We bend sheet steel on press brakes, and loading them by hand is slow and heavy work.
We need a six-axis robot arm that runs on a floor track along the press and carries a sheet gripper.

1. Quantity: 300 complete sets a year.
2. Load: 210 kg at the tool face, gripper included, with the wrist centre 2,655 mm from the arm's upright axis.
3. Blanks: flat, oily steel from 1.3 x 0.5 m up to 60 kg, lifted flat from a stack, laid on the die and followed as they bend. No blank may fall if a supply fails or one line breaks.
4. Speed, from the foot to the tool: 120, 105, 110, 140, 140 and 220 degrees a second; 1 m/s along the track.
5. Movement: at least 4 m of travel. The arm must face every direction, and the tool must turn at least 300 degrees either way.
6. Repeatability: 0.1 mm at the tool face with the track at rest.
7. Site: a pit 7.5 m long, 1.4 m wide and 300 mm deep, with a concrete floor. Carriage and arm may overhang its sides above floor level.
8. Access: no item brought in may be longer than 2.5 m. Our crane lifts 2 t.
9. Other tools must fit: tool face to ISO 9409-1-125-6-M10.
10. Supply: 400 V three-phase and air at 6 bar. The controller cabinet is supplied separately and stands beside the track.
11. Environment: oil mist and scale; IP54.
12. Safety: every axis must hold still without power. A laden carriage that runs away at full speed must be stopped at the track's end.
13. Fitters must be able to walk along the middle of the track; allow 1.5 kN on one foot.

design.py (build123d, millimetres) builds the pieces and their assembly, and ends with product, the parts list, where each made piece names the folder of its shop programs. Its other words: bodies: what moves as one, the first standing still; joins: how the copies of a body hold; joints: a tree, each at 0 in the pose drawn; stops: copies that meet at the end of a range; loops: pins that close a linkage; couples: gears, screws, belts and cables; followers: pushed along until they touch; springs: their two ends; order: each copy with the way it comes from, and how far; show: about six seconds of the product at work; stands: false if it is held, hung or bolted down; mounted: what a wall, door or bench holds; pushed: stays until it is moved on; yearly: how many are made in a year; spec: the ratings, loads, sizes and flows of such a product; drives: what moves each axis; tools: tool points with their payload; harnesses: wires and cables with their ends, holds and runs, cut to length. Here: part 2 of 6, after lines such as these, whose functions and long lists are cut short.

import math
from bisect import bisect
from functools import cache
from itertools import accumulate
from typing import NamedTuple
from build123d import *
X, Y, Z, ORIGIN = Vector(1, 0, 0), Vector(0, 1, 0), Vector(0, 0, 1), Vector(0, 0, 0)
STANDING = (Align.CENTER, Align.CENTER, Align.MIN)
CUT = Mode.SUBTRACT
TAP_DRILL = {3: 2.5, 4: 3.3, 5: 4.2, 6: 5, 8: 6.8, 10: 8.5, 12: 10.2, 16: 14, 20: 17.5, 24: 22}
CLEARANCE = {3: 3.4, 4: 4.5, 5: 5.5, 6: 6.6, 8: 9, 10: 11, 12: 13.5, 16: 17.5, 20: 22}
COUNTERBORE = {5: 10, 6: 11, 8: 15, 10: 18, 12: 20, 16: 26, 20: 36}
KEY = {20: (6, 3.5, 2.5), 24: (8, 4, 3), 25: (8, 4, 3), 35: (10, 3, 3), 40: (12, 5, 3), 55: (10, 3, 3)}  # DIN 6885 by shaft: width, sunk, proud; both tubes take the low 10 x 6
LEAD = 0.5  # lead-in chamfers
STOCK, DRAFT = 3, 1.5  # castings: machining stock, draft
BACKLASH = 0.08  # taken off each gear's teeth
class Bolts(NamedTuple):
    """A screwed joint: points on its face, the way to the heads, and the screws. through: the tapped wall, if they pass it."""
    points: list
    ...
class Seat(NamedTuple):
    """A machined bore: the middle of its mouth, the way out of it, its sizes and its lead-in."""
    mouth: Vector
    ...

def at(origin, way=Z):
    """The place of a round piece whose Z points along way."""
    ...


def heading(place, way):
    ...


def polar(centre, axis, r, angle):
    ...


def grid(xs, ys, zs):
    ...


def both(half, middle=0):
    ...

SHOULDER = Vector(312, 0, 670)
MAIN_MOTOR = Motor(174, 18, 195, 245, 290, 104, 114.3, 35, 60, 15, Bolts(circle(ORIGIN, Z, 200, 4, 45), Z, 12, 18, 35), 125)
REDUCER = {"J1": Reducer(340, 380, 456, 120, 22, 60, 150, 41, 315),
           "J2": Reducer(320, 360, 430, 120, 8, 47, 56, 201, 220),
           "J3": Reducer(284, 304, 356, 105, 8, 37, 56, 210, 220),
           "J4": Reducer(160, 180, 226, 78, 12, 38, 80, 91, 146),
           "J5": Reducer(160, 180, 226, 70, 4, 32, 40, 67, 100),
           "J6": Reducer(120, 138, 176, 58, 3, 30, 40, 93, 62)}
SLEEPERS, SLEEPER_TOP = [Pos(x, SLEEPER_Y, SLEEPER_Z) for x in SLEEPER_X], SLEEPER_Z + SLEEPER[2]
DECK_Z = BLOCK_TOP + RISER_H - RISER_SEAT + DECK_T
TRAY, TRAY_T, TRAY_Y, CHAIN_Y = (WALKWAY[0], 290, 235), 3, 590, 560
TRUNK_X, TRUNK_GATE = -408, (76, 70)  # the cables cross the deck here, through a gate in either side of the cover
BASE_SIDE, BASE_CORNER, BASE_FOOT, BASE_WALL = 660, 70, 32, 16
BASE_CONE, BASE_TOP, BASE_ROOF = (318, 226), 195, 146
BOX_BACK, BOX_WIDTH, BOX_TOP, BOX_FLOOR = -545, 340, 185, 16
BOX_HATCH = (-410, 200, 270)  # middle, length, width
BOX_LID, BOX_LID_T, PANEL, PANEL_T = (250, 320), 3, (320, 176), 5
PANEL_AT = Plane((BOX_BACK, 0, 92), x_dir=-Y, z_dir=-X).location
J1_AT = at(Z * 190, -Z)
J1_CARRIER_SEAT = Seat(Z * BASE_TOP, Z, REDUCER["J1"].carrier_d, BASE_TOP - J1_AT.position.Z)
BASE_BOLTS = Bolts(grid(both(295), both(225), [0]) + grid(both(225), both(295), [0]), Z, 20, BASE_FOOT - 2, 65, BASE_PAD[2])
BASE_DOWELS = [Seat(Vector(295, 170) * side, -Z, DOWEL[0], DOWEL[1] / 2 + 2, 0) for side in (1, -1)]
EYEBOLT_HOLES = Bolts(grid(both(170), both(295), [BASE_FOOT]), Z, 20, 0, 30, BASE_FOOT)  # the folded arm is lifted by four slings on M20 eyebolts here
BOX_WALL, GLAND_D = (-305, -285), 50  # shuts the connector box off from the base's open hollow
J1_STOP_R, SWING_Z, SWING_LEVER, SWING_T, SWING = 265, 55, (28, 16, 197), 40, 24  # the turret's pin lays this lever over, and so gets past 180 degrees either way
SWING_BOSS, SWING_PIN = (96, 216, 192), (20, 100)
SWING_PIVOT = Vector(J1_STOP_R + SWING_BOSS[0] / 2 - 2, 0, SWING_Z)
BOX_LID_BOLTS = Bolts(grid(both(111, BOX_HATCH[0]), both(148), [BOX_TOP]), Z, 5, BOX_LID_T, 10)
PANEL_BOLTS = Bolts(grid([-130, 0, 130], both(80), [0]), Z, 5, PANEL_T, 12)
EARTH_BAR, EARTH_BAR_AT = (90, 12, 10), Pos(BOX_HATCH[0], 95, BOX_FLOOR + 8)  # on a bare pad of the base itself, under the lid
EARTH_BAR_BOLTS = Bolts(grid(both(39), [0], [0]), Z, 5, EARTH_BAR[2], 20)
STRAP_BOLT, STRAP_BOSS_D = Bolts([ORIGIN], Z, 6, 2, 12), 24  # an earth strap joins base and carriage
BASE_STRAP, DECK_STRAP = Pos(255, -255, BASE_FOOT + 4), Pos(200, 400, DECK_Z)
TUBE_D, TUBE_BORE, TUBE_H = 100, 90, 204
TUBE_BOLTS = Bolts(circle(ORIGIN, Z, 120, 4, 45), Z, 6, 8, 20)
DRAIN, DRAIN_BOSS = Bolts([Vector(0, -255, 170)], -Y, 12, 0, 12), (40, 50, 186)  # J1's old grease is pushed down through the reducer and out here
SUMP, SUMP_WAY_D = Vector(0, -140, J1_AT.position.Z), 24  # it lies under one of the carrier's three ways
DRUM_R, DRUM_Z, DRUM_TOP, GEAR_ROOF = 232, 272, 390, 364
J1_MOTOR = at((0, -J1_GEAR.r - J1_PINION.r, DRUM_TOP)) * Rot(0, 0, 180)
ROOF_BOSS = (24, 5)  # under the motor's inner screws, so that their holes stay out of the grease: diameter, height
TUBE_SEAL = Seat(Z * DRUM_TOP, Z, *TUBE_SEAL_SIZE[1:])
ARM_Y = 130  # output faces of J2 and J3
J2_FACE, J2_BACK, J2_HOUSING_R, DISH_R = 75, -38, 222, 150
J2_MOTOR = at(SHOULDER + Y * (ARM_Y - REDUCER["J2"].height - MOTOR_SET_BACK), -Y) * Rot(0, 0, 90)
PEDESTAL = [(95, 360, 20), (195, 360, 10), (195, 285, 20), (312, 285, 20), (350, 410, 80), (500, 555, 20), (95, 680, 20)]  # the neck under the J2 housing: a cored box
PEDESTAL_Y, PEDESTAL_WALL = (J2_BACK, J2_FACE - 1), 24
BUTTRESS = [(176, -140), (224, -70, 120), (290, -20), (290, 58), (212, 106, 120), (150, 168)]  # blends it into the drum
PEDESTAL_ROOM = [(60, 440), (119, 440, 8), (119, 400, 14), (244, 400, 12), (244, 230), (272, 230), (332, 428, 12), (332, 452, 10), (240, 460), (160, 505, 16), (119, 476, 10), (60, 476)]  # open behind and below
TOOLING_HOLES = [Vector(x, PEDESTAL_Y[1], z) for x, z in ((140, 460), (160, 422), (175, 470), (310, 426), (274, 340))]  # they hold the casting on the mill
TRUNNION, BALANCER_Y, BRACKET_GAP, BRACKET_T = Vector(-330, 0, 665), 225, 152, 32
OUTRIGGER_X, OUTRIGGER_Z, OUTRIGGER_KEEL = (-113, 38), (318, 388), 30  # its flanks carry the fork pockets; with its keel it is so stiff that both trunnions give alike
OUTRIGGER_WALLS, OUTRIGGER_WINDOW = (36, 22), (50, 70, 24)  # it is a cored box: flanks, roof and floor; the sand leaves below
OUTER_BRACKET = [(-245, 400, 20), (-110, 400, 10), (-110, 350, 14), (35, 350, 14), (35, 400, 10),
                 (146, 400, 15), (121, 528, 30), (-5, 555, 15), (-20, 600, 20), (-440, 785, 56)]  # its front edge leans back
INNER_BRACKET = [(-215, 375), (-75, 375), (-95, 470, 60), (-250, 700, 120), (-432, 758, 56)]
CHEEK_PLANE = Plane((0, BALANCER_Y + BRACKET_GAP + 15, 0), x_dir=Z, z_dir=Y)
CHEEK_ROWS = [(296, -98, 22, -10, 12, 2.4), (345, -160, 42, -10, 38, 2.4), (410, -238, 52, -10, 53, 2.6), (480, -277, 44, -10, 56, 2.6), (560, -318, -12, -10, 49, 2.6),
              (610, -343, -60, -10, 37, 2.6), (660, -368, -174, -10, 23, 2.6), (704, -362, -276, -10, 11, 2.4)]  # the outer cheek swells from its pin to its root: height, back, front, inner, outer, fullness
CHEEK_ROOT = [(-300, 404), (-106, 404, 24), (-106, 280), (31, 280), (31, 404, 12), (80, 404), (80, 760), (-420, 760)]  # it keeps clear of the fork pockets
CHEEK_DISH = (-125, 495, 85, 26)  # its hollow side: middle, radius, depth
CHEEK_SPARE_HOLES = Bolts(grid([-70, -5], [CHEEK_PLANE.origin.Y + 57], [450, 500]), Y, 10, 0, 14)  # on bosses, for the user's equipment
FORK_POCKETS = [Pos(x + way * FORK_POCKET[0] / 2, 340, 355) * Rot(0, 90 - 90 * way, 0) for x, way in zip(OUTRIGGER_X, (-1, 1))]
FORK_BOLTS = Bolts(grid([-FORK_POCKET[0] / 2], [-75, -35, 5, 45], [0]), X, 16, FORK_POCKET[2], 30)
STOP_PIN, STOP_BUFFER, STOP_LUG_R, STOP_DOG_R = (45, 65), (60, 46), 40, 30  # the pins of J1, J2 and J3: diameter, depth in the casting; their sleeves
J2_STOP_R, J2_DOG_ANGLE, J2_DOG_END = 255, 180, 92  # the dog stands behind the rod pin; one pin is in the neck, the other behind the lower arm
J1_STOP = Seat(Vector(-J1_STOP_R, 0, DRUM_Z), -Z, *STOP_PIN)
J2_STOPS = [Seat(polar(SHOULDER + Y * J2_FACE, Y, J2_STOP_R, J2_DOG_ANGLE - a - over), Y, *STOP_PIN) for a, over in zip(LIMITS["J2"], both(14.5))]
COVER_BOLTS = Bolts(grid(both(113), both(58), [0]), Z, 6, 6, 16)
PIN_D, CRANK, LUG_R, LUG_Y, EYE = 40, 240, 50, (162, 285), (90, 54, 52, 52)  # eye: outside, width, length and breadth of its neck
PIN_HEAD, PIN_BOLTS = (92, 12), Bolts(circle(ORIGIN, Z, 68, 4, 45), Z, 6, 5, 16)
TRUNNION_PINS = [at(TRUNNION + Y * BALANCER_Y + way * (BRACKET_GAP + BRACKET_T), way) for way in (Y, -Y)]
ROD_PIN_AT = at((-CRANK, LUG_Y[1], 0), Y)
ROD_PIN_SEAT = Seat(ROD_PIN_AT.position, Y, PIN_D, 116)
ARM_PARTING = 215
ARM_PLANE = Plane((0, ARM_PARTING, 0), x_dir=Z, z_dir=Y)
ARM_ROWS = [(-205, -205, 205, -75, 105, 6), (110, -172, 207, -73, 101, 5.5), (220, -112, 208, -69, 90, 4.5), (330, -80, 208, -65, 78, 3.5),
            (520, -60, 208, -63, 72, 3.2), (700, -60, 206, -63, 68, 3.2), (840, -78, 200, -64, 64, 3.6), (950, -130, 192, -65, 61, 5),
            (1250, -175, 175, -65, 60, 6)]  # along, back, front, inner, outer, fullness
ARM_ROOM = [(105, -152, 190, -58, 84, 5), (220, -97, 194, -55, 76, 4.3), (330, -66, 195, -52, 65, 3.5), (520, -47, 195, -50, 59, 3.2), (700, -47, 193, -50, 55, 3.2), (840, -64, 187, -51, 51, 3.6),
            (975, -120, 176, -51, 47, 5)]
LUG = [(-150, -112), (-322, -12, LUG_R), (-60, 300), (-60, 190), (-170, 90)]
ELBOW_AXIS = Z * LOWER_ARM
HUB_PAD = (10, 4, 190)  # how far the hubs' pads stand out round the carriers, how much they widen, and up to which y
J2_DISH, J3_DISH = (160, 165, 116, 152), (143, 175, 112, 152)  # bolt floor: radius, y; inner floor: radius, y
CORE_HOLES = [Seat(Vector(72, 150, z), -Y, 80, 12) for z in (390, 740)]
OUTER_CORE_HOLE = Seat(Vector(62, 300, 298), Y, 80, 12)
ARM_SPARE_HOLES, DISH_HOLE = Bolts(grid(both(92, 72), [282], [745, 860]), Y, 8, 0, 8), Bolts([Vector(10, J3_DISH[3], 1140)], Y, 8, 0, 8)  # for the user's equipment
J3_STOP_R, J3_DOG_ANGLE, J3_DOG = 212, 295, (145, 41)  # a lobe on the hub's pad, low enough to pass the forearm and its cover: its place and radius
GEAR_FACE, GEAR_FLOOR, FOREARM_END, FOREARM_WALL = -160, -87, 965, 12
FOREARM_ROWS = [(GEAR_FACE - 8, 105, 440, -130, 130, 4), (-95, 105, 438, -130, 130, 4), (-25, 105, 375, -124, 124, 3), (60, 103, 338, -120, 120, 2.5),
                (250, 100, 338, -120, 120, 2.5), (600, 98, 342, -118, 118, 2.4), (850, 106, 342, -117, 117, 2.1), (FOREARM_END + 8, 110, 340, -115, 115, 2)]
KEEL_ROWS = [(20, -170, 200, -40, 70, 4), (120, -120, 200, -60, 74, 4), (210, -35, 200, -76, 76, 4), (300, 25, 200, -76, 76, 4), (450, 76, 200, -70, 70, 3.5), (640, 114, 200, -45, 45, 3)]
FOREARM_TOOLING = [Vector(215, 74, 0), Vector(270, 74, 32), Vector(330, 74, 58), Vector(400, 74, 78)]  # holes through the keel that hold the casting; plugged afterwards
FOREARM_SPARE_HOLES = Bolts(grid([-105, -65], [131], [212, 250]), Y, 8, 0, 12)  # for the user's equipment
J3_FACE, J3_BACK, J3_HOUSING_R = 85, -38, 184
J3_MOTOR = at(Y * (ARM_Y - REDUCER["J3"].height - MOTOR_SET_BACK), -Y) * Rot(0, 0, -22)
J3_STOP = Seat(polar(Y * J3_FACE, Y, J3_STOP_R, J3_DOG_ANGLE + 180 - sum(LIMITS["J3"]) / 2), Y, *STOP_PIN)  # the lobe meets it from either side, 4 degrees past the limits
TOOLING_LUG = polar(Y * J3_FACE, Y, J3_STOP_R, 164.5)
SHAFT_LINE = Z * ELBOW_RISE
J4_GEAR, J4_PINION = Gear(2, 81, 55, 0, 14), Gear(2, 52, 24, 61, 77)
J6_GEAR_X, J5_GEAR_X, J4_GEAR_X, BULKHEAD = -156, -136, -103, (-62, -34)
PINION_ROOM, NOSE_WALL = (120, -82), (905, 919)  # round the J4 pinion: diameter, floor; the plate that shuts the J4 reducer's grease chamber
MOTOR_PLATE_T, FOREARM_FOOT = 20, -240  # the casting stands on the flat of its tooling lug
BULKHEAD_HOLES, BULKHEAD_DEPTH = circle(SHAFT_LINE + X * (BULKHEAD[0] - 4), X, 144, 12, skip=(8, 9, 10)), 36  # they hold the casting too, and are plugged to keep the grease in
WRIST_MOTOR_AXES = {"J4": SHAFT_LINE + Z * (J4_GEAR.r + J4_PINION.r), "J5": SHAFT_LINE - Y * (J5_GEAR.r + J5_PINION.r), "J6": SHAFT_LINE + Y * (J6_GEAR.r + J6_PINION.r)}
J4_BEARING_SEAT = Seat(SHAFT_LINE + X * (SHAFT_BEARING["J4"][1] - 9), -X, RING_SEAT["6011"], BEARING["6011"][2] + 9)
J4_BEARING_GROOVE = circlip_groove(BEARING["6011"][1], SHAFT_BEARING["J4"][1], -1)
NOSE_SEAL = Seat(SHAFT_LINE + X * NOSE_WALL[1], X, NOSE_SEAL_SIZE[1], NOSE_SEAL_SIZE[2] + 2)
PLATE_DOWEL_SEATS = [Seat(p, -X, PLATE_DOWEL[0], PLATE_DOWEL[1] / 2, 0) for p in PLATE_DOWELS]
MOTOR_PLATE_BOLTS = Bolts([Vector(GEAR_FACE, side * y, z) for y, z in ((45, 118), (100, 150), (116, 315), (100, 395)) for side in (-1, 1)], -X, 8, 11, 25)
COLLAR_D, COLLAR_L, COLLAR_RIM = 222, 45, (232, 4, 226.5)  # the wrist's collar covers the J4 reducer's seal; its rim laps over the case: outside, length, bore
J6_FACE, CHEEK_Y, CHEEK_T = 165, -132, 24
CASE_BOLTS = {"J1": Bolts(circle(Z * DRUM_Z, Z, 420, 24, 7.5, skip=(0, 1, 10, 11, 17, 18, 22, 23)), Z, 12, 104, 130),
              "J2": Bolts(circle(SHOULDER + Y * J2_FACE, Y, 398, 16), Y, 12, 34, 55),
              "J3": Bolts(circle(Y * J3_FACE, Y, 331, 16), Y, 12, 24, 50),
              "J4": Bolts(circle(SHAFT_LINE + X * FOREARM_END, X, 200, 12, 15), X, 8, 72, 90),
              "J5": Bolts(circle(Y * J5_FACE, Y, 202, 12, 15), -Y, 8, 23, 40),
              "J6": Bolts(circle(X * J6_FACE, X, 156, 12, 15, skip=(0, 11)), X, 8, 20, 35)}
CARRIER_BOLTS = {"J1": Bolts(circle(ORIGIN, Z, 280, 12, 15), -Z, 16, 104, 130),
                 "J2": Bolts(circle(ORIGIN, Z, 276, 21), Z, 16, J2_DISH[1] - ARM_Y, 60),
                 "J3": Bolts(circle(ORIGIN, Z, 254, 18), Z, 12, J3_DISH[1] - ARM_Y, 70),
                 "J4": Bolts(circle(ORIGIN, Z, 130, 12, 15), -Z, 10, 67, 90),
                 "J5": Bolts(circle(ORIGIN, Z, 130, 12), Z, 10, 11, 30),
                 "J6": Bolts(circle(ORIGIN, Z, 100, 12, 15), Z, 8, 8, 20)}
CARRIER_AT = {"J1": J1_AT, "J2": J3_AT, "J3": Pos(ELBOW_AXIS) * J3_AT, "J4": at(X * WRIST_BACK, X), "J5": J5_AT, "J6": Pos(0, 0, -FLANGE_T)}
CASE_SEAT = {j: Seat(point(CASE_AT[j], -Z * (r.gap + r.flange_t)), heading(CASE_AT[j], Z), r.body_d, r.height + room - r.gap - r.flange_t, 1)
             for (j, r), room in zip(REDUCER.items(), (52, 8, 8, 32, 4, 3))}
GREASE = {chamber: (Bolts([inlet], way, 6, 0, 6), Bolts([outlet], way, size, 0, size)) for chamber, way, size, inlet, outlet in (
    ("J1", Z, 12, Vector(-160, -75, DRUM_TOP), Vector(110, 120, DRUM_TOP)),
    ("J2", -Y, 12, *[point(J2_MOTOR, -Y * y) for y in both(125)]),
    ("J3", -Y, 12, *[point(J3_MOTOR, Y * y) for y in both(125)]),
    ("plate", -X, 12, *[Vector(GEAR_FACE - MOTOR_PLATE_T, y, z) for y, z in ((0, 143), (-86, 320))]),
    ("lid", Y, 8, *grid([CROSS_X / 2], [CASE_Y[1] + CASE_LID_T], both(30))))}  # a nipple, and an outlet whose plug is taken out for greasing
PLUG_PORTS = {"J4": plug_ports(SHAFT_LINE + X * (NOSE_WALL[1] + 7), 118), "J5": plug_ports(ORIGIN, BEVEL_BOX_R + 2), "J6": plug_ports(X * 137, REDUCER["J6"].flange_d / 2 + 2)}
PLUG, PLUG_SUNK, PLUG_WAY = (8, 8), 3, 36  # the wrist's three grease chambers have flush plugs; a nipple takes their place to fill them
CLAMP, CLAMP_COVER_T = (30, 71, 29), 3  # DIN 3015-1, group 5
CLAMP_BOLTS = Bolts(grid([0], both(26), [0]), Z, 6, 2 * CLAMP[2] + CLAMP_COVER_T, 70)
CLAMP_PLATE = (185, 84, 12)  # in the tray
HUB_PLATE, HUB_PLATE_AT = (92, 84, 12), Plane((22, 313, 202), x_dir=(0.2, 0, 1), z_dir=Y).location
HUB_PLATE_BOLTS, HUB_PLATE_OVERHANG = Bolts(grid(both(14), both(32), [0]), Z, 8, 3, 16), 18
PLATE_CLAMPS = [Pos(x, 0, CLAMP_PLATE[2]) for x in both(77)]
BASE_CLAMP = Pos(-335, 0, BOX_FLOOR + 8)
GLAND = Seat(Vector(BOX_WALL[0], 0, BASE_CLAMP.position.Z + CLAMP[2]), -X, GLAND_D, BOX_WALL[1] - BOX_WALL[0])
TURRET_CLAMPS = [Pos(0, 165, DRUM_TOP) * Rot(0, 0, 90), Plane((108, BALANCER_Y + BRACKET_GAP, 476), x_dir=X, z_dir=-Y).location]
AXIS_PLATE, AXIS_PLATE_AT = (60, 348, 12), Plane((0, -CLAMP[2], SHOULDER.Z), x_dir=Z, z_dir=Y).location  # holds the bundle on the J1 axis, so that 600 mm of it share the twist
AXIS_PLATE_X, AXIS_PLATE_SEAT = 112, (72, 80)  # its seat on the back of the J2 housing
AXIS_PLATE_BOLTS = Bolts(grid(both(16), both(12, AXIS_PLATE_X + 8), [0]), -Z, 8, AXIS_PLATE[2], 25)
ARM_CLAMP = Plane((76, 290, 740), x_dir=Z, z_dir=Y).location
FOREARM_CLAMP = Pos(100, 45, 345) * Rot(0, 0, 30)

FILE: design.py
CHAIN_BRACKET, CHAIN_BRACKET_AT = (100, 240, 12), Pos(-150, CHAIN_Y - 70, DECK_Z)
CHAIN_BRACKET_BOLTS = Bolts(grid(both(30), [-90], [0]), Z, 10, CHAIN_BRACKET[2], 30)
CHAIN_CLAMP, TRAY_PLATE_AT = at(Vector(-15, CHAIN_Y - CHAIN_BRACKET_AT.position.Y), -Z), Pos(-800, CHAIN_Y, SLEEPER_TOP + TRAY_T)
CHAIN, CHAIN_ROOM, CHAIN_PITCH, CHAIN_BEND_X = (100, 82), (75, 56), 91, 880
CHAIN_BOLTS = CLAMP_BOLTS._replace(grip=3, length=14, through=CLAMP_PLATE[2])
CHAIN_ENDS = [TRAY_PLATE_AT * PLATE_CLAMPS[1], CHAIN_BRACKET_AT * Pos(34, CHAIN_CLAMP.position.Y, CHAIN_BRACKET[2])]
DECK_CLAMPS = [Pos(TRUNK_X, y, DECK_Z) * Rot(0, 0, 90) for y in (200, -355)]
GUARD, GUARD_T, GUARD_FOOT, GUARD_AT = (235, 70, 58), 2, 22, Plane((78, 294, 552), x_dir=Z, z_dir=Y).location
GUARD_BOLTS = Bolts(grid(both(100), both(GUARD[1] / 2 + 13), [0]), Z, 6, GUARD_T, 10)
HOSE_D, BRANCH_D, GROMMET_BORE, CLIP_WALL = 10, 16, 17, 4
HOSE_CLIPS = [Plane((x, -123, 210), x_dir=X, z_dir=-Y).location for x in (400, 720)]  # on the forearm's far side
CLIP_PAD = (26, 44, 6, (0, 9))
COLLAR_FLAT, COLLAR_FLAT_L, COLLAR_TURN = Plane((2 - COLLAR_D / 2, 0, 28), x_dir=Z, z_dir=-X).location, 38, 30  # for the last clip before J4, high on the far side
COLLAR_CLIP = COLLAR_FLAT * Pos(-4, 0, 0) * Rot(0, 0, -15)
HOSE_CLIP_BOLT, BRANCH_CLIP_BOLT = (Bolts([ORIGIN], Z, 5, d + 2 * CLIP_WALL, length) for d, length in ((HOSE_D, 25), (BRANCH_D, 35)))
BRANCH_CLIP = Plane((130, J2_BACK, 540), x_dir=-Z, z_dir=-Y).location
CHEEK_CLIP = Plane((45, CHEEK_Y - CHEEK_T, -82), x_dir=(1, 0, 0.3), z_dir=-Y).location

# ---------------------------------------------------------------- zero marks: two plates an axis, whose ticks line up at its zero
MARK, TICK = (12, 8, 1), (10, 0.2, 0.3)


# ================================================================ features that many pieces share
def figure(corners):
    """A polygon; a corner (u, v, radius) is rounded."""
    with BuildSketch() as sketch:
        turn = sum(a[0] * b[1] - b[0] * a[1] for a, b in zip(corners, [*corners[1:], corners[0]]))
        Polygon(*[c[:2] for c in corners][::1 if turn > 0 else -1], align=None)
        for u, v, radius in (c for c in corners if len(c) == 3):
            fillet(sketch.vertices().sort_by_distance((u, v))[0], radius)
    return sketch.sketch


def oblong(length, width, radius=0, middle=(0, 0)):
    corners = [(middle[0] + u * length / 2, middle[1] + v * width / 2) for u, v in ((-1, -1), (1, -1), (1, 1), (-1, 1))]
    return figure([(*c, radius) for c in corners] if radius else corners)


def pear(r0, r1, span):
    """Two circles, the second one span along u, and the tangents between them."""
    angle = math.acos((r0 - r1) / span)
    u, v = math.cos(angle), math.sin(angle)
    with BuildSketch() as sketch:
        with BuildLine():
            ThreePointArc((r0 * u, r0 * v), (-r0, 0), (r0 * u, -r0 * v))
            Line((r0 * u, -r0 * v), (span + r1 * u, -r1 * v))
            ThreePointArc((span + r1 * u, -r1 * v), (span + r1, 0), (span + r1 * u, r1 * v))
            Line((span + r1 * u, r1 * v), (r0 * u, r0 * v))
        make_face()
    return sketch.sketch


def prism(sketch, plane, start, end, taper=0, mode=Mode.ADD):
    """Extrudes a sketch between two heights above a plane."""
    return extrude(plane.offset(start) * sketch, abs(end - start), plane.z_dir * (1 if end > start else -1), taper=taper, mode=mode)


def drafted(sketch, plane, below, above, edge=0):
    """A cast body: the sketch lies in the parting and draws both ways; edge rounds its two ends."""
    with BuildPart() as body:
        for height in (below, above):
            prism(sketch, plane, 0, height, DRAFT)
        if edge:
            ends = body.faces().filter_by(plane)
            fillet(ends.edges(), edge)
    return body.part


def draft_end(middle, out, half):
    """Trims an end that lies along the pull, Z, to 2 of stock at its rim and more at the parting."""
    ridge = 2 + half * math.tan(math.radians(DRAFT))
    prism(figure([(2, -half), (ridge, 0), (2, half), (20, half), (20, -half)]), Plane(middle, x_dir=out, z_dir=out.cross(Z)), -2 * half, 2 * half, mode=CUT)


def turned(profile, origin=ORIGIN, way=Z, mode=Mode.ADD):
    """Revolves a profile of (radius, height) about a line."""
    return revolve(at(origin, way) * (Plane.XZ * figure(profile)), Axis(origin, way), mode=mode)


def lathed(*profile):
    with BuildPart() as part:
        turned(profile)
    return part.part


def bore(points, way, d, depth, start=0, mode=CUT):
    with Locations(*[at(Vector(p) + way * start, way) for p in points]):
        Cylinder(d / 2, depth, align=STANDING, mode=mode)


def blind(mouth, way, d, depth):
    """A drilled hole with its point."""
    turned([(0, 0), (d / 2, 0), (d / 2, depth), (0, depth + 0.3 * d)], mouth, way, CUT)


def boss(points, way, d, height, start=0):
    bore(points, way, d, height, start, Mode.ADD)


def block(xs, ys, zs, mode=Mode.ADD):
    with Locations((min(xs), min(ys), min(zs))):
        Box(*[abs(b - a) for a, b in (xs, ys, zs)], align=Align.MIN, mode=mode)


def seat(*seats):
    mouths = [[(s.d / 2, -s.lead), (s.d / 2 + s.lead, 0)] if s.lead else [(s.d / 2, 0)] for s in seats]
    add([at(s.mouth, s.way) * lathed((0, 0), (0, -s.depth), (s.d / 2, -s.depth), *mouth) for s, mouth in zip(seats, mouths)], mode=CUT)


def spread(bolts, places):
    """One pattern at several places that face the same way."""
    return bolts.moved(places[0])._replace(points=[p for place in places for p in bolts.moved(place).points])


def tap(*joints):
    holes = []
    for b in joints:
        r, core = b.size / 2, TAP_DRILL[b.size] / 2
        hole = lathed((0, 0), (r, 0), (r, -b.depth), *([] if b.through else [(core, -b.depth), (core, -b.drilled)]), (0, -b.drilled))
        holes += [at(p, b.way) * hole for p in b.points]
    add(holes, mode=CUT)


def clear(b, top=0):
    """Clearance holes, counterbored up to top."""
    r = CLEARANCE[b.size] / 2
    sunk = [(COUNTERBORE[b.size] / 2, b.grip), (COUNTERBORE[b.size] / 2, top)] if top else []
    hole = lathed((0, 0), (r, 0), (r, b.grip), *sunk, (0, top or b.grip))
    with Locations(*[at(p, b.way) for p in b.points]):
        add(hole, mode=CUT)


def grease_ports(joints, wall):
    for b in joints:
        port = lathed((0, 0), (b.size / 2, 0), (b.size / 2, -b.depth), (TAP_DRILL[b.size] / 2, -b.depth), (TAP_DRILL[b.size] / 2, -wall), (0, -wall))
        add([at(p, b.way) * port for p in b.points], mode=CUT)


def plug_holes(joint):
    for b in PLUG_PORTS[joint]:
        tap(b)
        blind(b.points[0], -b.way, TAP_DRILL[b.size], PLUG_WAY)


def sleeve(inside, outside, z0, z1, lead=LEAD):
    """The profile of a ring with its four edges broken."""
    a, b = inside / 2, outside / 2
    return [(a, z0 + lead), (a + lead, z0), (b - lead, z0), (b, z0 + lead), (b, z1 - lead), (b - lead, z1), (a + lead, z1), (a, z1 - lead)]


def ring(inside, outside, z0, z1, mode=Mode.ADD):
    turned([(inside / 2, z0), (outside / 2, z0), (outside / 2, z1), (inside / 2, z1)], mode=mode)


def cut_grooves(*grooves):
    for g in grooves:
        ring(*sorted((g.floor, g.d - math.copysign(1, g.floor - g.d))), g.z0, g.z1, CUT)


def box_section(section, plane, length):
    width, height, wall, corner = section
    prism(oblong(width, height, corner), plane, -length / 2, length / 2)
    prism(oblong(width - 2 * wall, height - 2 * wall, corner - wall), plane, -length / 2, length / 2, mode=CUT)


def channel(width, height, t):
    """The section of a bent U, open upward, with an inside radius of one thickness."""
    half = [(width / 2, 0, 2 * t), (width / 2, height), (width / 2 - t, height), (width / 2 - t, t, t)]
    return figure(half + [(-c[0], *c[1:]) for c in half[::-1]])


def hat(width, height, foot, t):
    half = [(width / 2 - t, height - t, t), (width / 2 - t, 0, 2 * t), (width / 2 + foot, 0), (width / 2 + foot, t), (width / 2, t, t), (width / 2, height, 2 * t)]
    return figure(half + [(-c[0], *c[1:]) for c in half[::-1]])


def keyway(d, z0, z1):
    """In a hub, toward +X."""
    width, _, proud = KEY[d]
    block((0, d / 2 + proud + 0.2), both(width / 2), (z0, z1), CUT)


def key_seat(d, z, length, mode=CUT):
    """In a shaft, toward +X; added, it is the key itself."""
    width, sunk, proud = KEY[d]
    with BuildSketch() as slot:
        with Locations((0, z)):
            SlotOverall(length, width, rotation=90)
    prism(slot.sketch, Plane.YZ, d / 2 - sunk, d / 2 + proud, mode=mode)


def half_tooth(module, teeth, r):
    """Half the angle that an involute tooth of 20 degrees takes up at radius r."""
    pitch_r, pressure = module * teeth / 2, math.radians(20)
    there = math.acos(min(pitch_r * math.cos(pressure) / r, 1))
    return (math.pi * module / 2 - BACKLASH) / (2 * pitch_r) + math.tan(pressure) - pressure - math.tan(there) + there


def cut_teeth(g):
    """Spur teeth, the first one on +X."""
    root, top = g.r - 1.25 * g.module, g.tip + 0.2
    start = max(root, g.r * math.cos(math.radians(20)))
    flank = [(r * math.cos(a), r * math.sin(a)) for r in (root, start, (2 * start + top) / 3, top) for a in [math.pi / g.teeth - half_tooth(g.module, g.teeth, r)]]
    with BuildSketch() as gap:
        with BuildLine():
            ThreePointArc(*flank[1:])
            if start > root:
                Line(*flank[:2])
            mirror(about=Plane.XZ)
            for u, v in (flank[0], flank[-1]):
                Line((u, v), (u, -v))
        make_face()
    space = prism(gap.sketch, Plane.XY, g.z0, g.z1, mode=Mode.PRIVATE)
    with PolarLocations(0, g.teeth, 180 / g.teeth):
        add(space, mode=CUT)


def mitre_gap(m):
    """One tooth space of a bevel gear, on +X: the involute of the back cone, drawn toward the apex, with a round root."""
    teeth = m.teeth * math.sqrt(2)
    flank = [(r * math.cos(a) - m.cone, r * math.sin(a)) for h in (-0.85, 0, 1.3) for r in [m.cone + h * m.module] for a in [math.pi / teeth - half_tooth(m.module, teeth, r)]]
    with BuildPart() as gap:
        for share in (0.6, 1.1):
            with BuildSketch(Plane((X + Z).normalized() * m.cone * share, x_dir=X - Z, z_dir=X + Z)):
                with BuildLine():
                    left, right = ([(u * share, v * share * side) for u, v in flank] for side in (1, -1))
                    ThreePointArc(*left)
                    ThreePointArc(*right)
                    ThreePointArc(left[0], (-1.2 * m.module * share, 0), right[0])
                    Line(left[-1], right[-1])
                make_face()
        loft(ruled=True)
    return gap.part


def mitre_rim(m):
    return [m.corner(-1.35, toe=True), m.corner(0.85, toe=True), m.corner(0.85), m.corner(-1.35)]


def cut_mitre_teeth(m):
    gap = mitre_gap(m)
    with PolarLocations(0, m.teeth, 180 / m.teeth):
        add(gap, mode=CUT)


def link_section(x, y0, y1, z0, z1, n, slope):
    """The outline of a cast link across X. n: 2 an ellipse, 6 nearly square. Both halves lean in from z = 0, the parting."""
    y, half, edges = (y0 + y1) / 2, (y1 - y0) / 2, []
    turns = [k * math.pi / 400 for k in range(401)]
    rise = [abs(math.sin(t)) ** (2 / n) if 0 < k < 400 else 0 for k, t in enumerate(turns)]
    for high in (z1, z0):
        lean = min(slope * abs(high), 0.6 * half)
        fine = [Vector(x, y + (half - lean * r) * math.copysign(abs(math.cos(t)) ** (2 / n), math.cos(t)), high * r) for t, r in zip(turns, rise)]
        run = [0, *accumulate((b - a).length for a, b in zip(fine, fine[1:]))]
        spots = [(bisect(run, s) - 1, s) for s in (run[-1] * k / 12 for k in range(1, 12))]
        points = [fine[0], *(fine[i] + (fine[i + 1] - fine[i]) * ((s - run[i]) / (run[i + 1] - run[i])) for i, s in spots), fine[-1]]
        ways = [Vector(0, -lean, way * high).normalized() * (run[-1] / 12) for way in (1, -1)]
        edges.append(Edge.make_spline(points, ways, parameters=list(range(13)), scale=False))
    return Wire(edges)


def barrel_end(row, depth):
    """Rows that close a link round its joint."""
    x, y0, y1, z0, z1, n = row
    y = (y0 + y1) / 2
    return [(x + depth * (1 - math.sqrt(1 - f * f)), y + (y0 - y) * f, y + (y1 - y) * f, z0 * thick, z1 * thick, n)
            for f in (0.12, 0.2, 0.3, 0.4, 0.5, 0.6, 0.7, 0.8, 0.87, 0.93, 0.97, 0.99, 1) for thick in [1 - (1 - f) ** 4 * 1.3]]


def even_rows(rows, count):
    """Rows at even steps, on curves that pass through the given ones and never overshoot them."""
    steps = [math.hypot(b[0] - a[0], max(abs(v - u) for u, v in zip(a[1:5], b[1:5]))) for a, b in zip(rows, rows[1:])]
    rates = [[(v - u) / h for u, v in zip(a, b)] for a, b, h in zip(rows, rows[1:], steps)]
    slopes = [rates[0], *([2 * p * q / (p + q) if p * q > 0 else 0 for p, q in zip(a, b)] for a, b in zip(rates, rates[1:])), rates[-1]]
    out = []
    for i in range(count):
        s, k = i * sum(steps) / (count - 1), 0
        while k < len(steps) - 1 and s > steps[k]:
            s, k = s - steps[k], k + 1
        t, h = s / steps[k], steps[k]
        out.append([(1 + 2 * t) * (1 - t) ** 2 * a + t * (1 - t) ** 2 * h * p + t * t * (3 - 2 * t) * b + t * t * (t - 1) * h * q
                    for a, b, p, q in zip(rows[k], rows[k + 1], slopes[k], slopes[k + 1])])
    return out


def link_body(rows, plane, count, ends=None, draft=DRAFT):
    """A smooth solid through rows (x, y0, y1, z0, z1, n); ends: the radii that close its two ends."""
    if ends:
        rows = barrel_end(rows[0], ends[0]) + rows[1:-1] + barrel_end(rows[-1], -ends[1])[::-1]
    rows = even_rows(rows, count)
    near = [(rows[max(k - 1, 0)], rows[min(k + 1, count - 1)]) for k in range(count)]
    steep = [min(math.hypot(1, max(abs(b[1] - a[1]), abs(b[2] - a[2])) / (b[0] - a[0])), 4) for a, b in near]
    return Solid.make_loft([plane * link_section(*r, math.tan(math.radians(draft)) * s) for r, s in zip(rows, steep)])


def inside(rows, wall):
    return [(x, y0 + wall, y1 - wall, z0 + wall, z1 - wall, n) for x, y0, y1, z0, z1, n in rows]


# ================================================================ castings: each has its body, its cores and its machining
def swing_pocket():
    """The lever bears on the top 30 mm of either end wall."""
    hub, tip, length = SWING_LEVER
    flank = math.radians(SWING) - math.asin((hub - tip) / length)
    half = [(hub, SWING_Z - hub - 6, 12), (hub + 6, SWING_Z), *[((z - SWING_Z) * math.tan(flank) + hub / math.cos(flank), z) for z in both(30, SWING_BOSS[2])]]
    with BuildPart() as pocket:
        prism(figure(half + [(-c[0], *c[1:]) for c in half[::-1]]), Plane.YZ, *both(SWING_T, J1_STOP_R))
        prism(oblong(SWING_T + 12, 300, 0, (J1_STOP_R, 0)), Plane.XY, SWING_BOSS[2] + 30, 0, DRAFT, Mode.INTERSECT)
    return pocket.part


def base_body():
    with BuildPart() as body:
        half, corner = BASE_SIDE / 2, BASE_SIDE / 2 - BASE_CORNER
        foot = [(u * a, v * b, 20) for u, v in ((1, 1), (-1, 1), (-1, -1), (1, -1)) for a, b in ((half, corner), (corner, half))[::u * v]]
        prism(figure(foot), Plane.XY, -STOCK, BASE_FOOT, DRAFT)
        fillet(body.faces().sort_by(Axis.Z)[-1].edges(), 4)
        turned([(0, 10), (BASE_CONE[0], 10), (BASE_CONE[0] - 2, 55, 30), (BASE_CONE[1], BASE_TOP + STOCK), (0, BASE_TOP + STOCK)])
        prism(oblong(-BOX_BACK + 5.8 - 120, BOX_WIDTH + 6, 10, ((BOX_BACK - 5.8 - 120) / 2, 0)), Plane.XY, -STOCK, BOX_TOP + STOCK, 1.1)
        prism(oblong(*SWING_BOSS[:2], 20, (J1_STOP_R, 0)), Plane.XY, 10, SWING_BOSS[2], DRAFT)
        add(swing_pocket(), mode=CUT)
        prism(oblong(*DRAIN_BOSS[:2], 8, (0, DRAIN.points[0].Y - 4 + DRAIN_BOSS[1] / 2)), Plane.XY, BASE_ROOF - 6, DRAIN_BOSS[2], DRAFT)
        turned([(0, -10), (STRAP_BOSS_D / 2 + 1, -10), (STRAP_BOSS_D / 2, STOCK), (0, STOCK)], BASE_STRAP.position)
    return body.part


def base_core():
    with BuildPart() as core:
        foot, top = BASE_CONE[0] - BASE_WALL - 4, BASE_CONE[1] + 8
        turned([(0, -60), (foot - 32, -60), (foot - 30, -STOCK), (foot - 32, 24), (foot, 30, 6), (foot, 50, 20), (top, BASE_ROOF, 20), (TUBE_BORE / 2 + 2, BASE_ROOF, 20),
                (TUBE_BORE / 2 - 1, BASE_TOP + 50), (0, BASE_TOP + 50)])
        prism(oblong(BOX_WIDTH - 2 * BASE_WALL, BOX_TOP - 2 * BOX_FLOOR - 10, 14, (0, BOX_TOP / 2)), Plane.YZ, BOX_BACK - 60, -150)
        prism(oblong(*BOX_HATCH[1:], 20, (BOX_HATCH[0], 0)), Plane.XY, 150, BOX_TOP + 50, DRAFT)
        for (length, width, _), (x, y, z) in ((CLAMP, BASE_CLAMP.position), (EARTH_BAR, EARTH_BAR_AT.position)):
            prism(oblong(length + 10, width + 10, 6, (x, y)), Plane.XY, 10, z + STOCK, DRAFT, CUT)
        block(BOX_WALL, both(BOX_WIDTH / 2), (0, BOX_TOP), CUT)
        boss([GLAND.mouth], X, GLAND.d, GLAND.depth + 4, -2)
        block((SWING_PIVOT.X - SWING_PIN[1], BASE_SIDE), both(84), (8, BOX_TOP), CUT)
    return core.part


DRAIN_FACE_Z = 2 * DRAIN.points[0].Z - DRAIN_BOSS[2]
DRAIN_WAYS = [(DRAIN.points, Y, TAP_DRILL[DRAIN.size], SUMP.Y - DRAIN.points[0].Y + 2), ([SUMP], -Z, TAP_DRILL[16], SUMP.Z - DRAIN.points[0].Z + 8)]


def make_base():
    with BuildPart() as base:
        add(base_body())
        add(base_core(), mode=CUT)
        block(both(600), both(400), (-10, 0), CUT)
        bore([Z * BASE_TOP], Z, 500, 10)
        block((-600, BOX_HATCH[0] + BOX_LID[0] / 2 + 5), both(200), (BOX_TOP, BOX_TOP + 10), CUT)
        block((-600, BOX_BACK), both(200), (0, BOX_TOP), CUT)
        block(both(25, BASE_CLAMP.position.X), both(55), (BASE_CLAMP.position.Z, 40), CUT)
        prism(oblong(EARTH_BAR[0] + 20, EARTH_BAR[1] + 20), Plane(EARTH_BAR_AT), 0, 10, mode=CUT)
        bore([BASE_STRAP.position], Z, STRAP_BOSS_D + 6, 10)
        tap(EARTH_BAR_BOLTS.moved(EARTH_BAR_AT), STRAP_BOLT.moved(BASE_STRAP), DRAIN)
        block(both(DRAIN_BOSS[0]), (DRAIN.points[0].Y, -BASE_SIDE / 2), (DRAIN_FACE_Z, BASE_TOP), CUT)
        for hole in DRAIN_WAYS:
            bore(*hole)
        seat(J1_CARRIER_SEAT, *BASE_DOWELS)
        bore([SWING_PIVOT], -X, SWING_PIN[0], SWING_PIN[1] + 10, -10)
        tap(EYEBOLT_HOLES)
        clear(BASE_BOLTS, BASE_FOOT)
        tap(CARRIER_BOLTS["J1"].moved(J1_AT), TUBE_BOLTS.moved(Pos(J1_AT.position)), BOX_LID_BOLTS, PANEL_BOLTS.moved(PANEL_AT), CLAMP_BOLTS.moved(BASE_CLAMP))
    return base.part


def housing_outline(centre, radius, lugs):
    """A joint's housing seen along its axis, with its lugs."""
    with BuildSketch() as sketch:
        with Locations((centre.X, centre.Z)):
            Circle(radius)
        for p in lugs:
            way = Vector(p.X - centre.X, p.Z - centre.Z)
            with Locations(Location((p.X, p.Z), math.degrees(math.atan2(way.Y, way.X)))):
                Circle(STOP_LUG_R)
                Rectangle(60, 2 * STOP_LUG_R, align=(Align.MAX, Align.CENTER))
    return sketch.sketch


def motor_dish(motor, depth):
    turned([(0, STOCK), (DISH_R, STOCK), (DISH_R + depth / 20, depth), (0, depth)], motor.position, heading(motor, Z), CUT)


CHEEK_CLAMP_BOLTS = CLAMP_BOLTS._replace(through=BRACKET_T - 2).moved(TURRET_CLAMPS[1])


def j1_stop_lug():
    nose, root, low, high = -J1_STOP_R - STOP_LUG_R, 37 - DRUM_R, DRUM_Z - 5, DRUM_Z + 93
    with BuildPart() as lug:
        add(drafted(figure([(nose - 2, low), (root, low), (root, high), (nose - 2, high, 40)]), Plane.XZ, *both(STOP_LUG_R + 2)))
        prism(pear(STOP_LUG_R, STOP_LUG_R, J1_STOP_R), Plane(-X * J1_STOP_R), low - 1, high + 1, mode=Mode.INTERSECT)
    return lug.part


def buttress():
    with BuildPart() as blend:
        add(drafted(oblong(300, 200, 0, (DRUM_R, PEDESTAL[2][1] + 100)), Plane.XZ, *both(DRUM_R)))
        prism(figure(BUTTRESS), Plane.XY, DRUM_Z, DRUM_TOP + 12, mode=Mode.INTERSECT)
    return blend.part


def turret_body():
    """The part that the pattern draws, along Y."""
    with BuildPart() as body:
        turned([(0, DRUM_Z - 12), (DRUM_R, DRUM_Z - 12), (DRUM_R, DRUM_TOP + 12), (0, DRUM_TOP + 12)])
        prism(figure([(-150, -100), (-128, -248, 25), (128, -248, 25), (150, -100)]), Plane.XY, 330, DRUM_TOP + 12)
        prism(figure([(-260, 352), (-175, 332), (-175, 325), (-260, 325)]), Plane.YZ, -200, 200, mode=CUT)
        boss([Z * 320], Z, 2 * DRUM_R, 40)
        add(buttress())
        roof = [(-260, DRUM_Z - 1), (0, DRUM_Z - 5.8), (260, DRUM_Z - 1), (260, DRUM_TOP + 1), (0, DRUM_TOP + 5.8), (-260, DRUM_TOP + 1)]
        prism(figure(roof), Plane.YZ, -300, 300, mode=Mode.INTERSECT)
        add(j1_stop_lug())
        lug = J2_STOPS[1].mouth  # its end is square: the casting stands on it while its J1 side is milled
        housing = housing_outline(SHOULDER, J2_HOUSING_R, []) + oblong(2 * STOP_LUG_R, 3 * STOP_LUG_R, 10, (lug.X, lug.Z - STOP_LUG_R / 2))
        add(drafted(housing, Plane.XZ, -J2_FACE - STOCK, -J2_BACK))
        turned([(0, -2), (STOP_LUG_R, -2), (STOP_LUG_R - 1, STOCK), (0, STOCK)], J2_STOPS[0].mouth, Y)
        add(drafted(figure(PEDESTAL), Plane.XZ, *[-y for y in PEDESTAL_Y], 8))
        motor_dish(J2_MOTOR, 40)
        reducer_pocket(CASE_SEAT["J2"])
    return body.part

def cheek_crown():
    with BuildPart() as crown:
        add(link_body(CHEEK_ROWS, CHEEK_PLANE, 20))
        prism(figure(CHEEK_ROOT), Plane.XZ, *both(100, -CHEEK_PLANE.origin.Y), mode=Mode.INTERSECT)
        for p in CHEEK_SPARE_HOLES.points:
            turned([(0, 0), (11, 0), (20, -30), (0, -30)], p, Y)
    return crown.part


def turret_brackets():
    """The outrigger and the two cheeks that carry the balancer; a core forms them."""
    with BuildPart() as brackets:
        inner, outer = both(BRACKET_GAP, BALANCER_Y)
        for outline, y0, y1 in ((INNER_BRACKET, inner - BRACKET_T + 2, inner), (OUTER_BRACKET, outer, outer + BRACKET_T - 2)):
            prism(figure(outline), Plane.XZ, -y1, -y0)
        fillet(brackets.faces().filter_by(Plane.XZ).edges(), 6)
        add(cheek_crown())
        x, z, r, depth = CHEEK_DISH
        turned([(0, -1), (r, -1), (r / 2, depth, 40), (0, depth)], Vector(x, outer, z), Y, CUT)
        for pin in TRUNNION_PINS:
            boss([pin.position], heading(pin, Z), PIN_HEAD[0] + 4, 10 + STOCK, -10)
        (back, front), (low, high) = OUTRIGGER_X, OUTRIGGER_Z
        flank = [(STOCK, high, 3), (STOCK, low + 6), (-12, low - OUTRIGGER_KEEL, 16)]
        prism(figure([(front + u, *c) for u, *c in flank] + [(back - u, *c) for u, *c in flank[::-1]]), Plane.XZ, 2 - outer - BRACKET_T, -190)
    return brackets.part


def roof_bosses(mode=Mode.ADD):
    d, height = ROOF_BOSS
    for p in MAIN_MOTOR.bolts.moved(J1_MOTOR).points:
        if math.hypot(p.X, p.Y) < CASE_SEAT["J1"].d / 2:
            turned([(0, 0), (d / 2 + height, 0), (d / 2, height, 3), (0, height)], Vector(p.X, p.Y, GEAR_ROOF), -Z, mode)


def turret_core():
    with BuildPart() as core:
        r = REDUCER["J1"].body_d / 2 - STOCK
        turned([(0, DRUM_Z - 70), (r, DRUM_Z - 70), (r, GEAR_ROOF), (TUBE_D / 2 + 3, GEAR_ROOF), (TUBE_D / 2 + 3, DRUM_TOP + 60), (0, DRUM_TOP + 60)])
        roof_bosses(CUT)
    return core.part


def pedestal_core():
    with BuildPart() as core:
        add(drafted(figure(PEDESTAL_ROOM), Plane.XZ, PEDESTAL_WALL - PEDESTAL_Y[1], -PEDESTAL_Y[0] - PEDESTAL_WALL, 6))
        bore([J2_STOPS[0].mouth], -Y, 2 * STOP_LUG_R, PEDESTAL_Y[1] - PEDESTAL_Y[0])  # the post that holds a stop pin
    return core.part


def outrigger_core():
    (flank, roof), x, end = OUTRIGGER_WALLS, sum(OUTRIGGER_X) / 2, BALANCER_Y + BRACKET_GAP
    low, high = OUTRIGGER_Z[0] - OUTRIGGER_KEEL + roof, OUTRIGGER_Z[1] - roof
    with BuildPart() as core:
        prism(oblong(OUTRIGGER_X[1] - OUTRIGGER_X[0] - 2 * flank, high - low, 12, (x, (low + high) / 2)), Plane.XZ, -end, 0)
        bore([Z * DRUM_Z], Z, 2 * DRUM_R + 2, DRUM_TOP - DRUM_Z)
        prism(oblong(*OUTRIGGER_WINDOW, (x, (DRUM_R + end) / 2)), Plane.XY, low - 60, low + 1)
    return core.part


def reducer_pocket(s):
    """A reducer's seat as it is cast."""
    turned([(0, STOCK - s.depth), (s.d / 2 - STOCK - 3, STOCK - s.depth, 5), (s.d / 2 - STOCK, STOCK), (0, STOCK)], s.mouth, s.way, CUT)


def motor_seats(place, motor, way_d, wall):
    """A motor's pilot, and the way through the wall for its shaft or pinion."""
    return Seat(place.position, heading(place, Z), motor.pilot, 6), Seat(place.position, heading(place, Z), way_d, wall, 0)


def make_turret():
    with BuildPart() as turret:
        add(turret_body())
        add(turret_brackets())
        add([turret_core(), pedestal_core(), outrigger_core()], mode=CUT)
        block(both(320), both(300), (DRUM_Z - 20, DRUM_Z), CUT)
        prism(deck_outline(), Plane.XY, DRUM_TOP, DRUM_TOP + 9, mode=CUT)
        bore([SHOULDER + Y * J2_FACE], Y, 2 * J2_HOUSING_R + 4, 10)
        bore([s.mouth for s in J2_STOPS], Y, STOP_BUFFER[0] + 6, 10)
        bore([J2_MOTOR.position], -Y, 2 * DISH_R - 2, STOCK)
        seat(CASE_SEAT["J1"], CASE_SEAT["J2"], TUBE_SEAL, J1_STOP, *J2_STOPS, *motor_seats(J1_MOTOR, MAIN_MOTOR, 68, 30), *motor_seats(J2_MOTOR, MAIN_MOTOR, 68, 35))
        roof_bosses()
        for pin in TRUNNION_PINS:
            bore([pin.position], heading(pin, Z), PIN_HEAD[0] + 10, 30)
            seat(Seat(pin.position, heading(pin, Z), PIN_D, BRACKET_T))
            tap(PIN_BOLTS.moved(pin))
        for x, way in zip(OUTRIGGER_X, (-1, 1)):
            prism(oblong(30, 220, 10, (x + 15 * way, 342)), Plane.XY, OUTRIGGER_Z[0] - 2, OUTRIGGER_Z[1] + 2, mode=CUT)
        clear(CASE_BOLTS["J1"], DRUM_TOP - DRUM_Z + 10)
        tap(CASE_BOLTS["J2"], *[FORK_BOLTS.moved(p) for p in FORK_POCKETS], CLAMP_BOLTS.moved(TURRET_CLAMPS[0]), CHEEK_CLAMP_BOLTS)
        tap(*[b.moved(p) for b in (MAIN_MOTOR.bolts, COVER_BOLTS) for p in (J1_MOTOR, J2_MOTOR)])
        prism(oblong(*AXIS_PLATE_SEAT, 10, (0, AXIS_PLATE_X)), Plane(AXIS_PLATE_AT), 0, -20, mode=CUT)
        tap(BRANCH_CLIP_BOLT.moved(BRANCH_CLIP), AXIS_PLATE_BOLTS.moved(AXIS_PLATE_AT), CHEEK_SPARE_HOLES)
        grease_ports([*GREASE["J1"], *GREASE["J2"]], 34)
        bore(TOOLING_HOLES, -Y, CLEARANCE[10], PEDESTAL_Y[1] - PEDESTAL_Y[0])
    return turret.part


DECK_ISLANDS = (86, PEDESTAL_Y[0] - 4, J2_FACE + 7), (-71, 39, 80)


def deck_outline():
    """What is milled flat on top of the drum: all that lies clear of the J2 housing and the inner cheek."""
    with BuildSketch() as sketch:
        Rectangle(540, 540)
        for x, y0, y1 in DECK_ISLANDS:
            add(figure([(x, y0), (4 * x, y0), (4 * x, y1), (x, y1)]), mode=CUT)
    return sketch.sketch


def arm_pads():
    """The pads that carry the harness: place, length, width."""
    return [(HUB_PLATE_AT, 56, HUB_PLATE[1] + 6), (ARM_CLAMP, CLAMP[0] + 8, CLAMP[1] + 6),
            *[(GUARD_AT * Pos(x, 0, 0), 34, GUARD[1] + 2 * GUARD_FOOT + 6) for x in both(GUARD_BOLTS.points[-1].X)]]


def lower_arm_body():
    with BuildPart() as body:
        add(link_body(ARM_ROWS, ARM_PLANE, 40, (ARM_ROWS[0][2], ARM_ROWS[-1][2]), 2.5 * DRAFT))
        add(drafted(figure(LUG), Plane.XZ.offset(-ARM_PARTING), ARM_PARTING - LUG_Y[1] - STOCK, ARM_PARTING - LUG_Y[0]))
        for centre, joint in ((ORIGIN, "J2"), (ELBOW_AXIS, "J3")):
            pad = REDUCER[joint].carrier_d / 2 + HUB_PAD[0]
            turned([(0, ARM_Y - 4 - STOCK), (pad, ARM_Y - 4 - STOCK), (pad + HUB_PAD[1], HUB_PAD[2]), (0, HUB_PAD[2])], centre, Y)
        turned([(0, J2_DOG_END), (STOP_DOG_R, J2_DOG_END, 3), (STOP_DOG_R + 2, LUG_Y[0] + 4), (0, LUG_Y[0] + 4)], polar(ORIGIN, Y, J2_STOP_R, J2_DOG_ANGLE), Y)
        turned([(0, ARM_Y - 2), (J3_DOG[1], ARM_Y - 2, 2), (J3_DOG[1] + 1, 168), (0, 168)], polar(ELBOW_AXIS, Y, J3_DOG[0], J3_DOG_ANGLE), Y)
        for hole in (*CORE_HOLES, OUTER_CORE_HOLE):
            turned([(0, STOCK), (hole.d / 2 + 8, STOCK), (hole.d / 2 + 14, -12), (0, -12)], hole.mouth, hole.way)
        for place, length, width in arm_pads():
            prism(oblong(length + 6, width + 6, 10), Plane(place), -24, STOCK, 8)
        for p in ARM_SPARE_HOLES.points:
            turned([(0, 0), (10, 0), (14, -20), (0, -20)], p, Y)
    return body.part


def lower_arm_core():
    with BuildPart() as core:
        add(link_body(ARM_ROOM, ARM_PLANE, 16))
        for centre, dish in ((ORIGIN, J2_DISH), (ELBOW_AXIS, J3_DISH)):
            bore([centre], Y, 2 * dish[0] + 60, 400)
        for hole in (*CORE_HOLES, OUTER_CORE_HOLE):
            turned([(0, -30), (hole.d / 2 - STOCK, -30), (hole.d / 2 - STOCK - 3, 60), (0, 60)], hole.mouth, hole.way)
    return core.part


def dish_cores():
    with BuildPart() as cores:
        for centre, (r, floor, inner_r, inner_floor) in ((ORIGIN, J2_DISH), (ELBOW_AXIS, J3_DISH)):
            turned([(0, inner_floor), (inner_r - 8, inner_floor, 12), (inner_r, floor + STOCK), (r, floor + STOCK), (r + 8, 325), (0, 325)], centre, Y)
    return cores.part


def clevis_core():
    inner, outer = both(EYE[1] / 2 + 1.5, BALANCER_Y)
    return drafted(oblong(150, 320, 10, (EYE[0] / 2 + 4 - CRANK - 75, 25)), Plane.XZ.offset(-ARM_PARTING), ARM_PARTING - outer, ARM_PARTING - inner)


def arm_seats():
    return [Seat(centre + Y * (ARM_Y - 4), -Y, REDUCER[joint].carrier_d, 4) for centre, joint in ((ORIGIN, "J2"), (ELBOW_AXIS, "J3"))]


def make_lower_arm():
    with BuildPart() as arm:
        add(lower_arm_body())
        add([lower_arm_core(), dish_cores()], mode=CUT)
        for pilot, joint, dish in zip(arm_seats(), ("J2", "J3"), (J2_DISH, J3_DISH)):
            bore([pilot.mouth], -Y, pilot.d + 30, 10)
            seat(pilot)
            bore([Vector(0, dish[1], pilot.mouth.Z)], Y, 2 * dish[0] - 2, STOCK)
            clear(CARRIER_BOLTS[joint].moved(CARRIER_AT[joint]))
        for hole in (*CORE_HOLES, OUTER_CORE_HOLE):
            bore([hole.mouth], hole.way, hole.d + 30, 10)
            seat(hole)
        add(clevis_core(), mode=CUT)
        bore([ROD_PIN_AT.position], Y, PIN_HEAD[0] + 4, 40)
        seat(ROD_PIN_SEAT)
        for place, length, width in arm_pads():
            prism(oblong(length + 20, width + 20, 10), Plane(place), 0, 10, mode=CUT)
        tap(PIN_BOLTS.moved(ROD_PIN_AT), HUB_PLATE_BOLTS.moved(HUB_PLATE_AT), CLAMP_BOLTS.moved(ARM_CLAMP), GUARD_BOLTS.moved(GUARD_AT), ARM_SPARE_HOLES, DISH_HOLE)
    return arm.part


def forearm_body():
    with BuildPart() as body:
        add(link_body([(GEAR_FACE - 120, *FOREARM_ROWS[0][1:]), *FOREARM_ROWS], Plane.XZ, 40))
        ends = [(GEAR_FACE - 2, -140), (GEAR_FACE - 6, 0), (GEAR_FACE - 2, 140), (FOREARM_END + 2, 140), (FOREARM_END + 6, 0), (FOREARM_END + 2, -140)]
        prism(figure(ends), Plane.XY, 0, 500, mode=Mode.INTERSECT)
        add(link_body(KEEL_ROWS, Plane.XZ, 14))
        add(drafted(housing_outline(ORIGIN, J3_HOUSING_R, [J3_STOP.mouth, TOOLING_LUG]), Plane.XZ, -J3_FACE - STOCK, -J3_BACK))
        turned([(0, STOCK), (J3_HOUSING_R - 4, STOCK), (J3_HOUSING_R, 70), (0, 70)], Y * J3_FACE, Y, CUT)
        motor_dish(J3_MOTOR, 130)
        reducer_pocket(CASE_SEAT["J3"])
        for mouth in (J3_STOP.mouth, TOOLING_LUG):
            turned([(0, STOCK - J3_STOP.depth), (16, STOCK - J3_STOP.depth, 5), (J3_STOP.d / 2 - STOCK, 40), (0, 40)], mouth, Y, CUT)
        turned([(0, 0), (18, 0, 6), (22, 60), (0, 60)], TOOLING_LUG - Y * J3_FACE, -Y, CUT)
        pad = FOREARM_CLAMP.position
        add(drafted(oblong(CLAMP[1] + 4, 60, 5, (pad.X, pad.Z - 25)), Plane.XZ, -pad.Y - CLAMP[1] / 2 - 4, 6))
        for clip in HOSE_CLIPS:
            prism(oblong(*CLIP_PAD), Plane(clip), -11, STOCK, 5)
    return body.part


def forearm_core():
    with BuildPart() as core:
        rows, bearing_seat = inside(FOREARM_ROWS, FOREARM_WALL), J4_BEARING_SEAT
        add(link_body([(BULKHEAD[1], *rows[3][1:]), *rows[3:-1], (NOSE_WALL[0] - 10, *rows[-1][1:])], Plane.XZ, 12))
        add(link_body(inside(KEEL_ROWS[1:], FOREARM_WALL + 4), Plane.XZ, 12))  # the keel's hollow runs out in the tube's floor
        case = inside(FOREARM_ROWS[:2], 23)
        add(link_body([(GEAR_FACE - 70, *case[0][1:]), *case, (BULKHEAD[0], 128, 392, -106, 106, 3.6)], Plane.XZ, 8))
        bore([Y * -150], Y, 2 * J3_HOUSING_R - 14, 300)
        bore([Y * (J3_FACE - 9)], Y, 2 * (J3_HOUSING_R + FOREARM_WALL), 80)  # the wall behind the J3 reducer's relief
        bore([J3_STOP.mouth], Y, 2 * STOP_LUG_R + 10, 150, -STOP_PIN[1] - FOREARM_WALL)
        bore([bearing_seat.mouth], X, bearing_seat.d + 34, bearing_seat.depth + 8)
        boss([bearing_seat.mouth], X, bearing_seat.d - 8, 150)
        boss([bearing_seat.mouth], -X, bearing_seat.d + 12, 60)
        boss([NOSE_SEAL.mouth], X, CASE_SEAT["J4"].d - 8, 166, -40)
        boss([SHAFT_LINE + X * GEAR_FLOOR], -X, 2 * J4_GEAR.tip + 8, 110)
        boss([WRIST_MOTOR_AXES["J4"] + X * PINION_ROOM[1]], -X, PINION_ROOM[0], 110)
    return core.part


def make_forearm():
    with BuildPart() as forearm:
        add(forearm_body())
        add(forearm_core(), mode=CUT)
        block((GEAR_FACE - 10, GEAR_FACE), both(150), (102, 460), CUT)
        block((FOREARM_FOOT - 10, FOREARM_FOOT), both(150), (0, 102), CUT)
        bore([SHAFT_LINE + X * FOREARM_END], X, 260, 10)
        bore([Y * J3_FACE], Y, REDUCER["J3"].flange_d + 2, STOCK)
        bore([J3_STOP.mouth], Y, STOP_BUFFER[0] + 6, 40)
        bore([J3_MOTOR.position], -Y, 2 * DISH_R - 2, STOCK)
        pad = FOREARM_CLAMP.position
        block(both(50, pad.X), (-20, 100), (pad.Z, pad.Z + 10), CUT)
        for clip in HOSE_CLIPS:
            prism(oblong(*CLIP_PAD), Plane(clip), 0, 10, mode=CUT)
        seat(CASE_SEAT["J3"], CASE_SEAT["J4"], J4_BEARING_SEAT, J3_STOP, *PLATE_DOWEL_SEATS, *motor_seats(J3_MOTOR, MAIN_MOTOR, 68, 35))
        bore([SHAFT_LINE], X, J4_BEARING_GROOVE.floor, J4_BEARING_GROOVE.z1 - J4_BEARING_GROOVE.z0, J4_BEARING_GROOVE.z0)
        tap(CASE_BOLTS["J3"], CASE_BOLTS["J4"], MOTOR_PLATE_BOLTS, MAIN_MOTOR.bolts.moved(J3_MOTOR), COVER_BOLTS.moved(J3_MOTOR),
            CLAMP_BOLTS.moved(FOREARM_CLAMP), spread(HOSE_CLIP_BOLT, HOSE_CLIPS), FOREARM_SPARE_HOLES)
        grease_ports(GREASE["J3"], 34)
        plug_holes("J4")
        bore(FOREARM_TOOLING, -Y, CLEARANCE[10], 2 * FOREARM_TOOLING[0].Y)
        bore(BULKHEAD_HOLES, X, CLEARANCE[10], BULKHEAD_DEPTH)
    return forearm.part
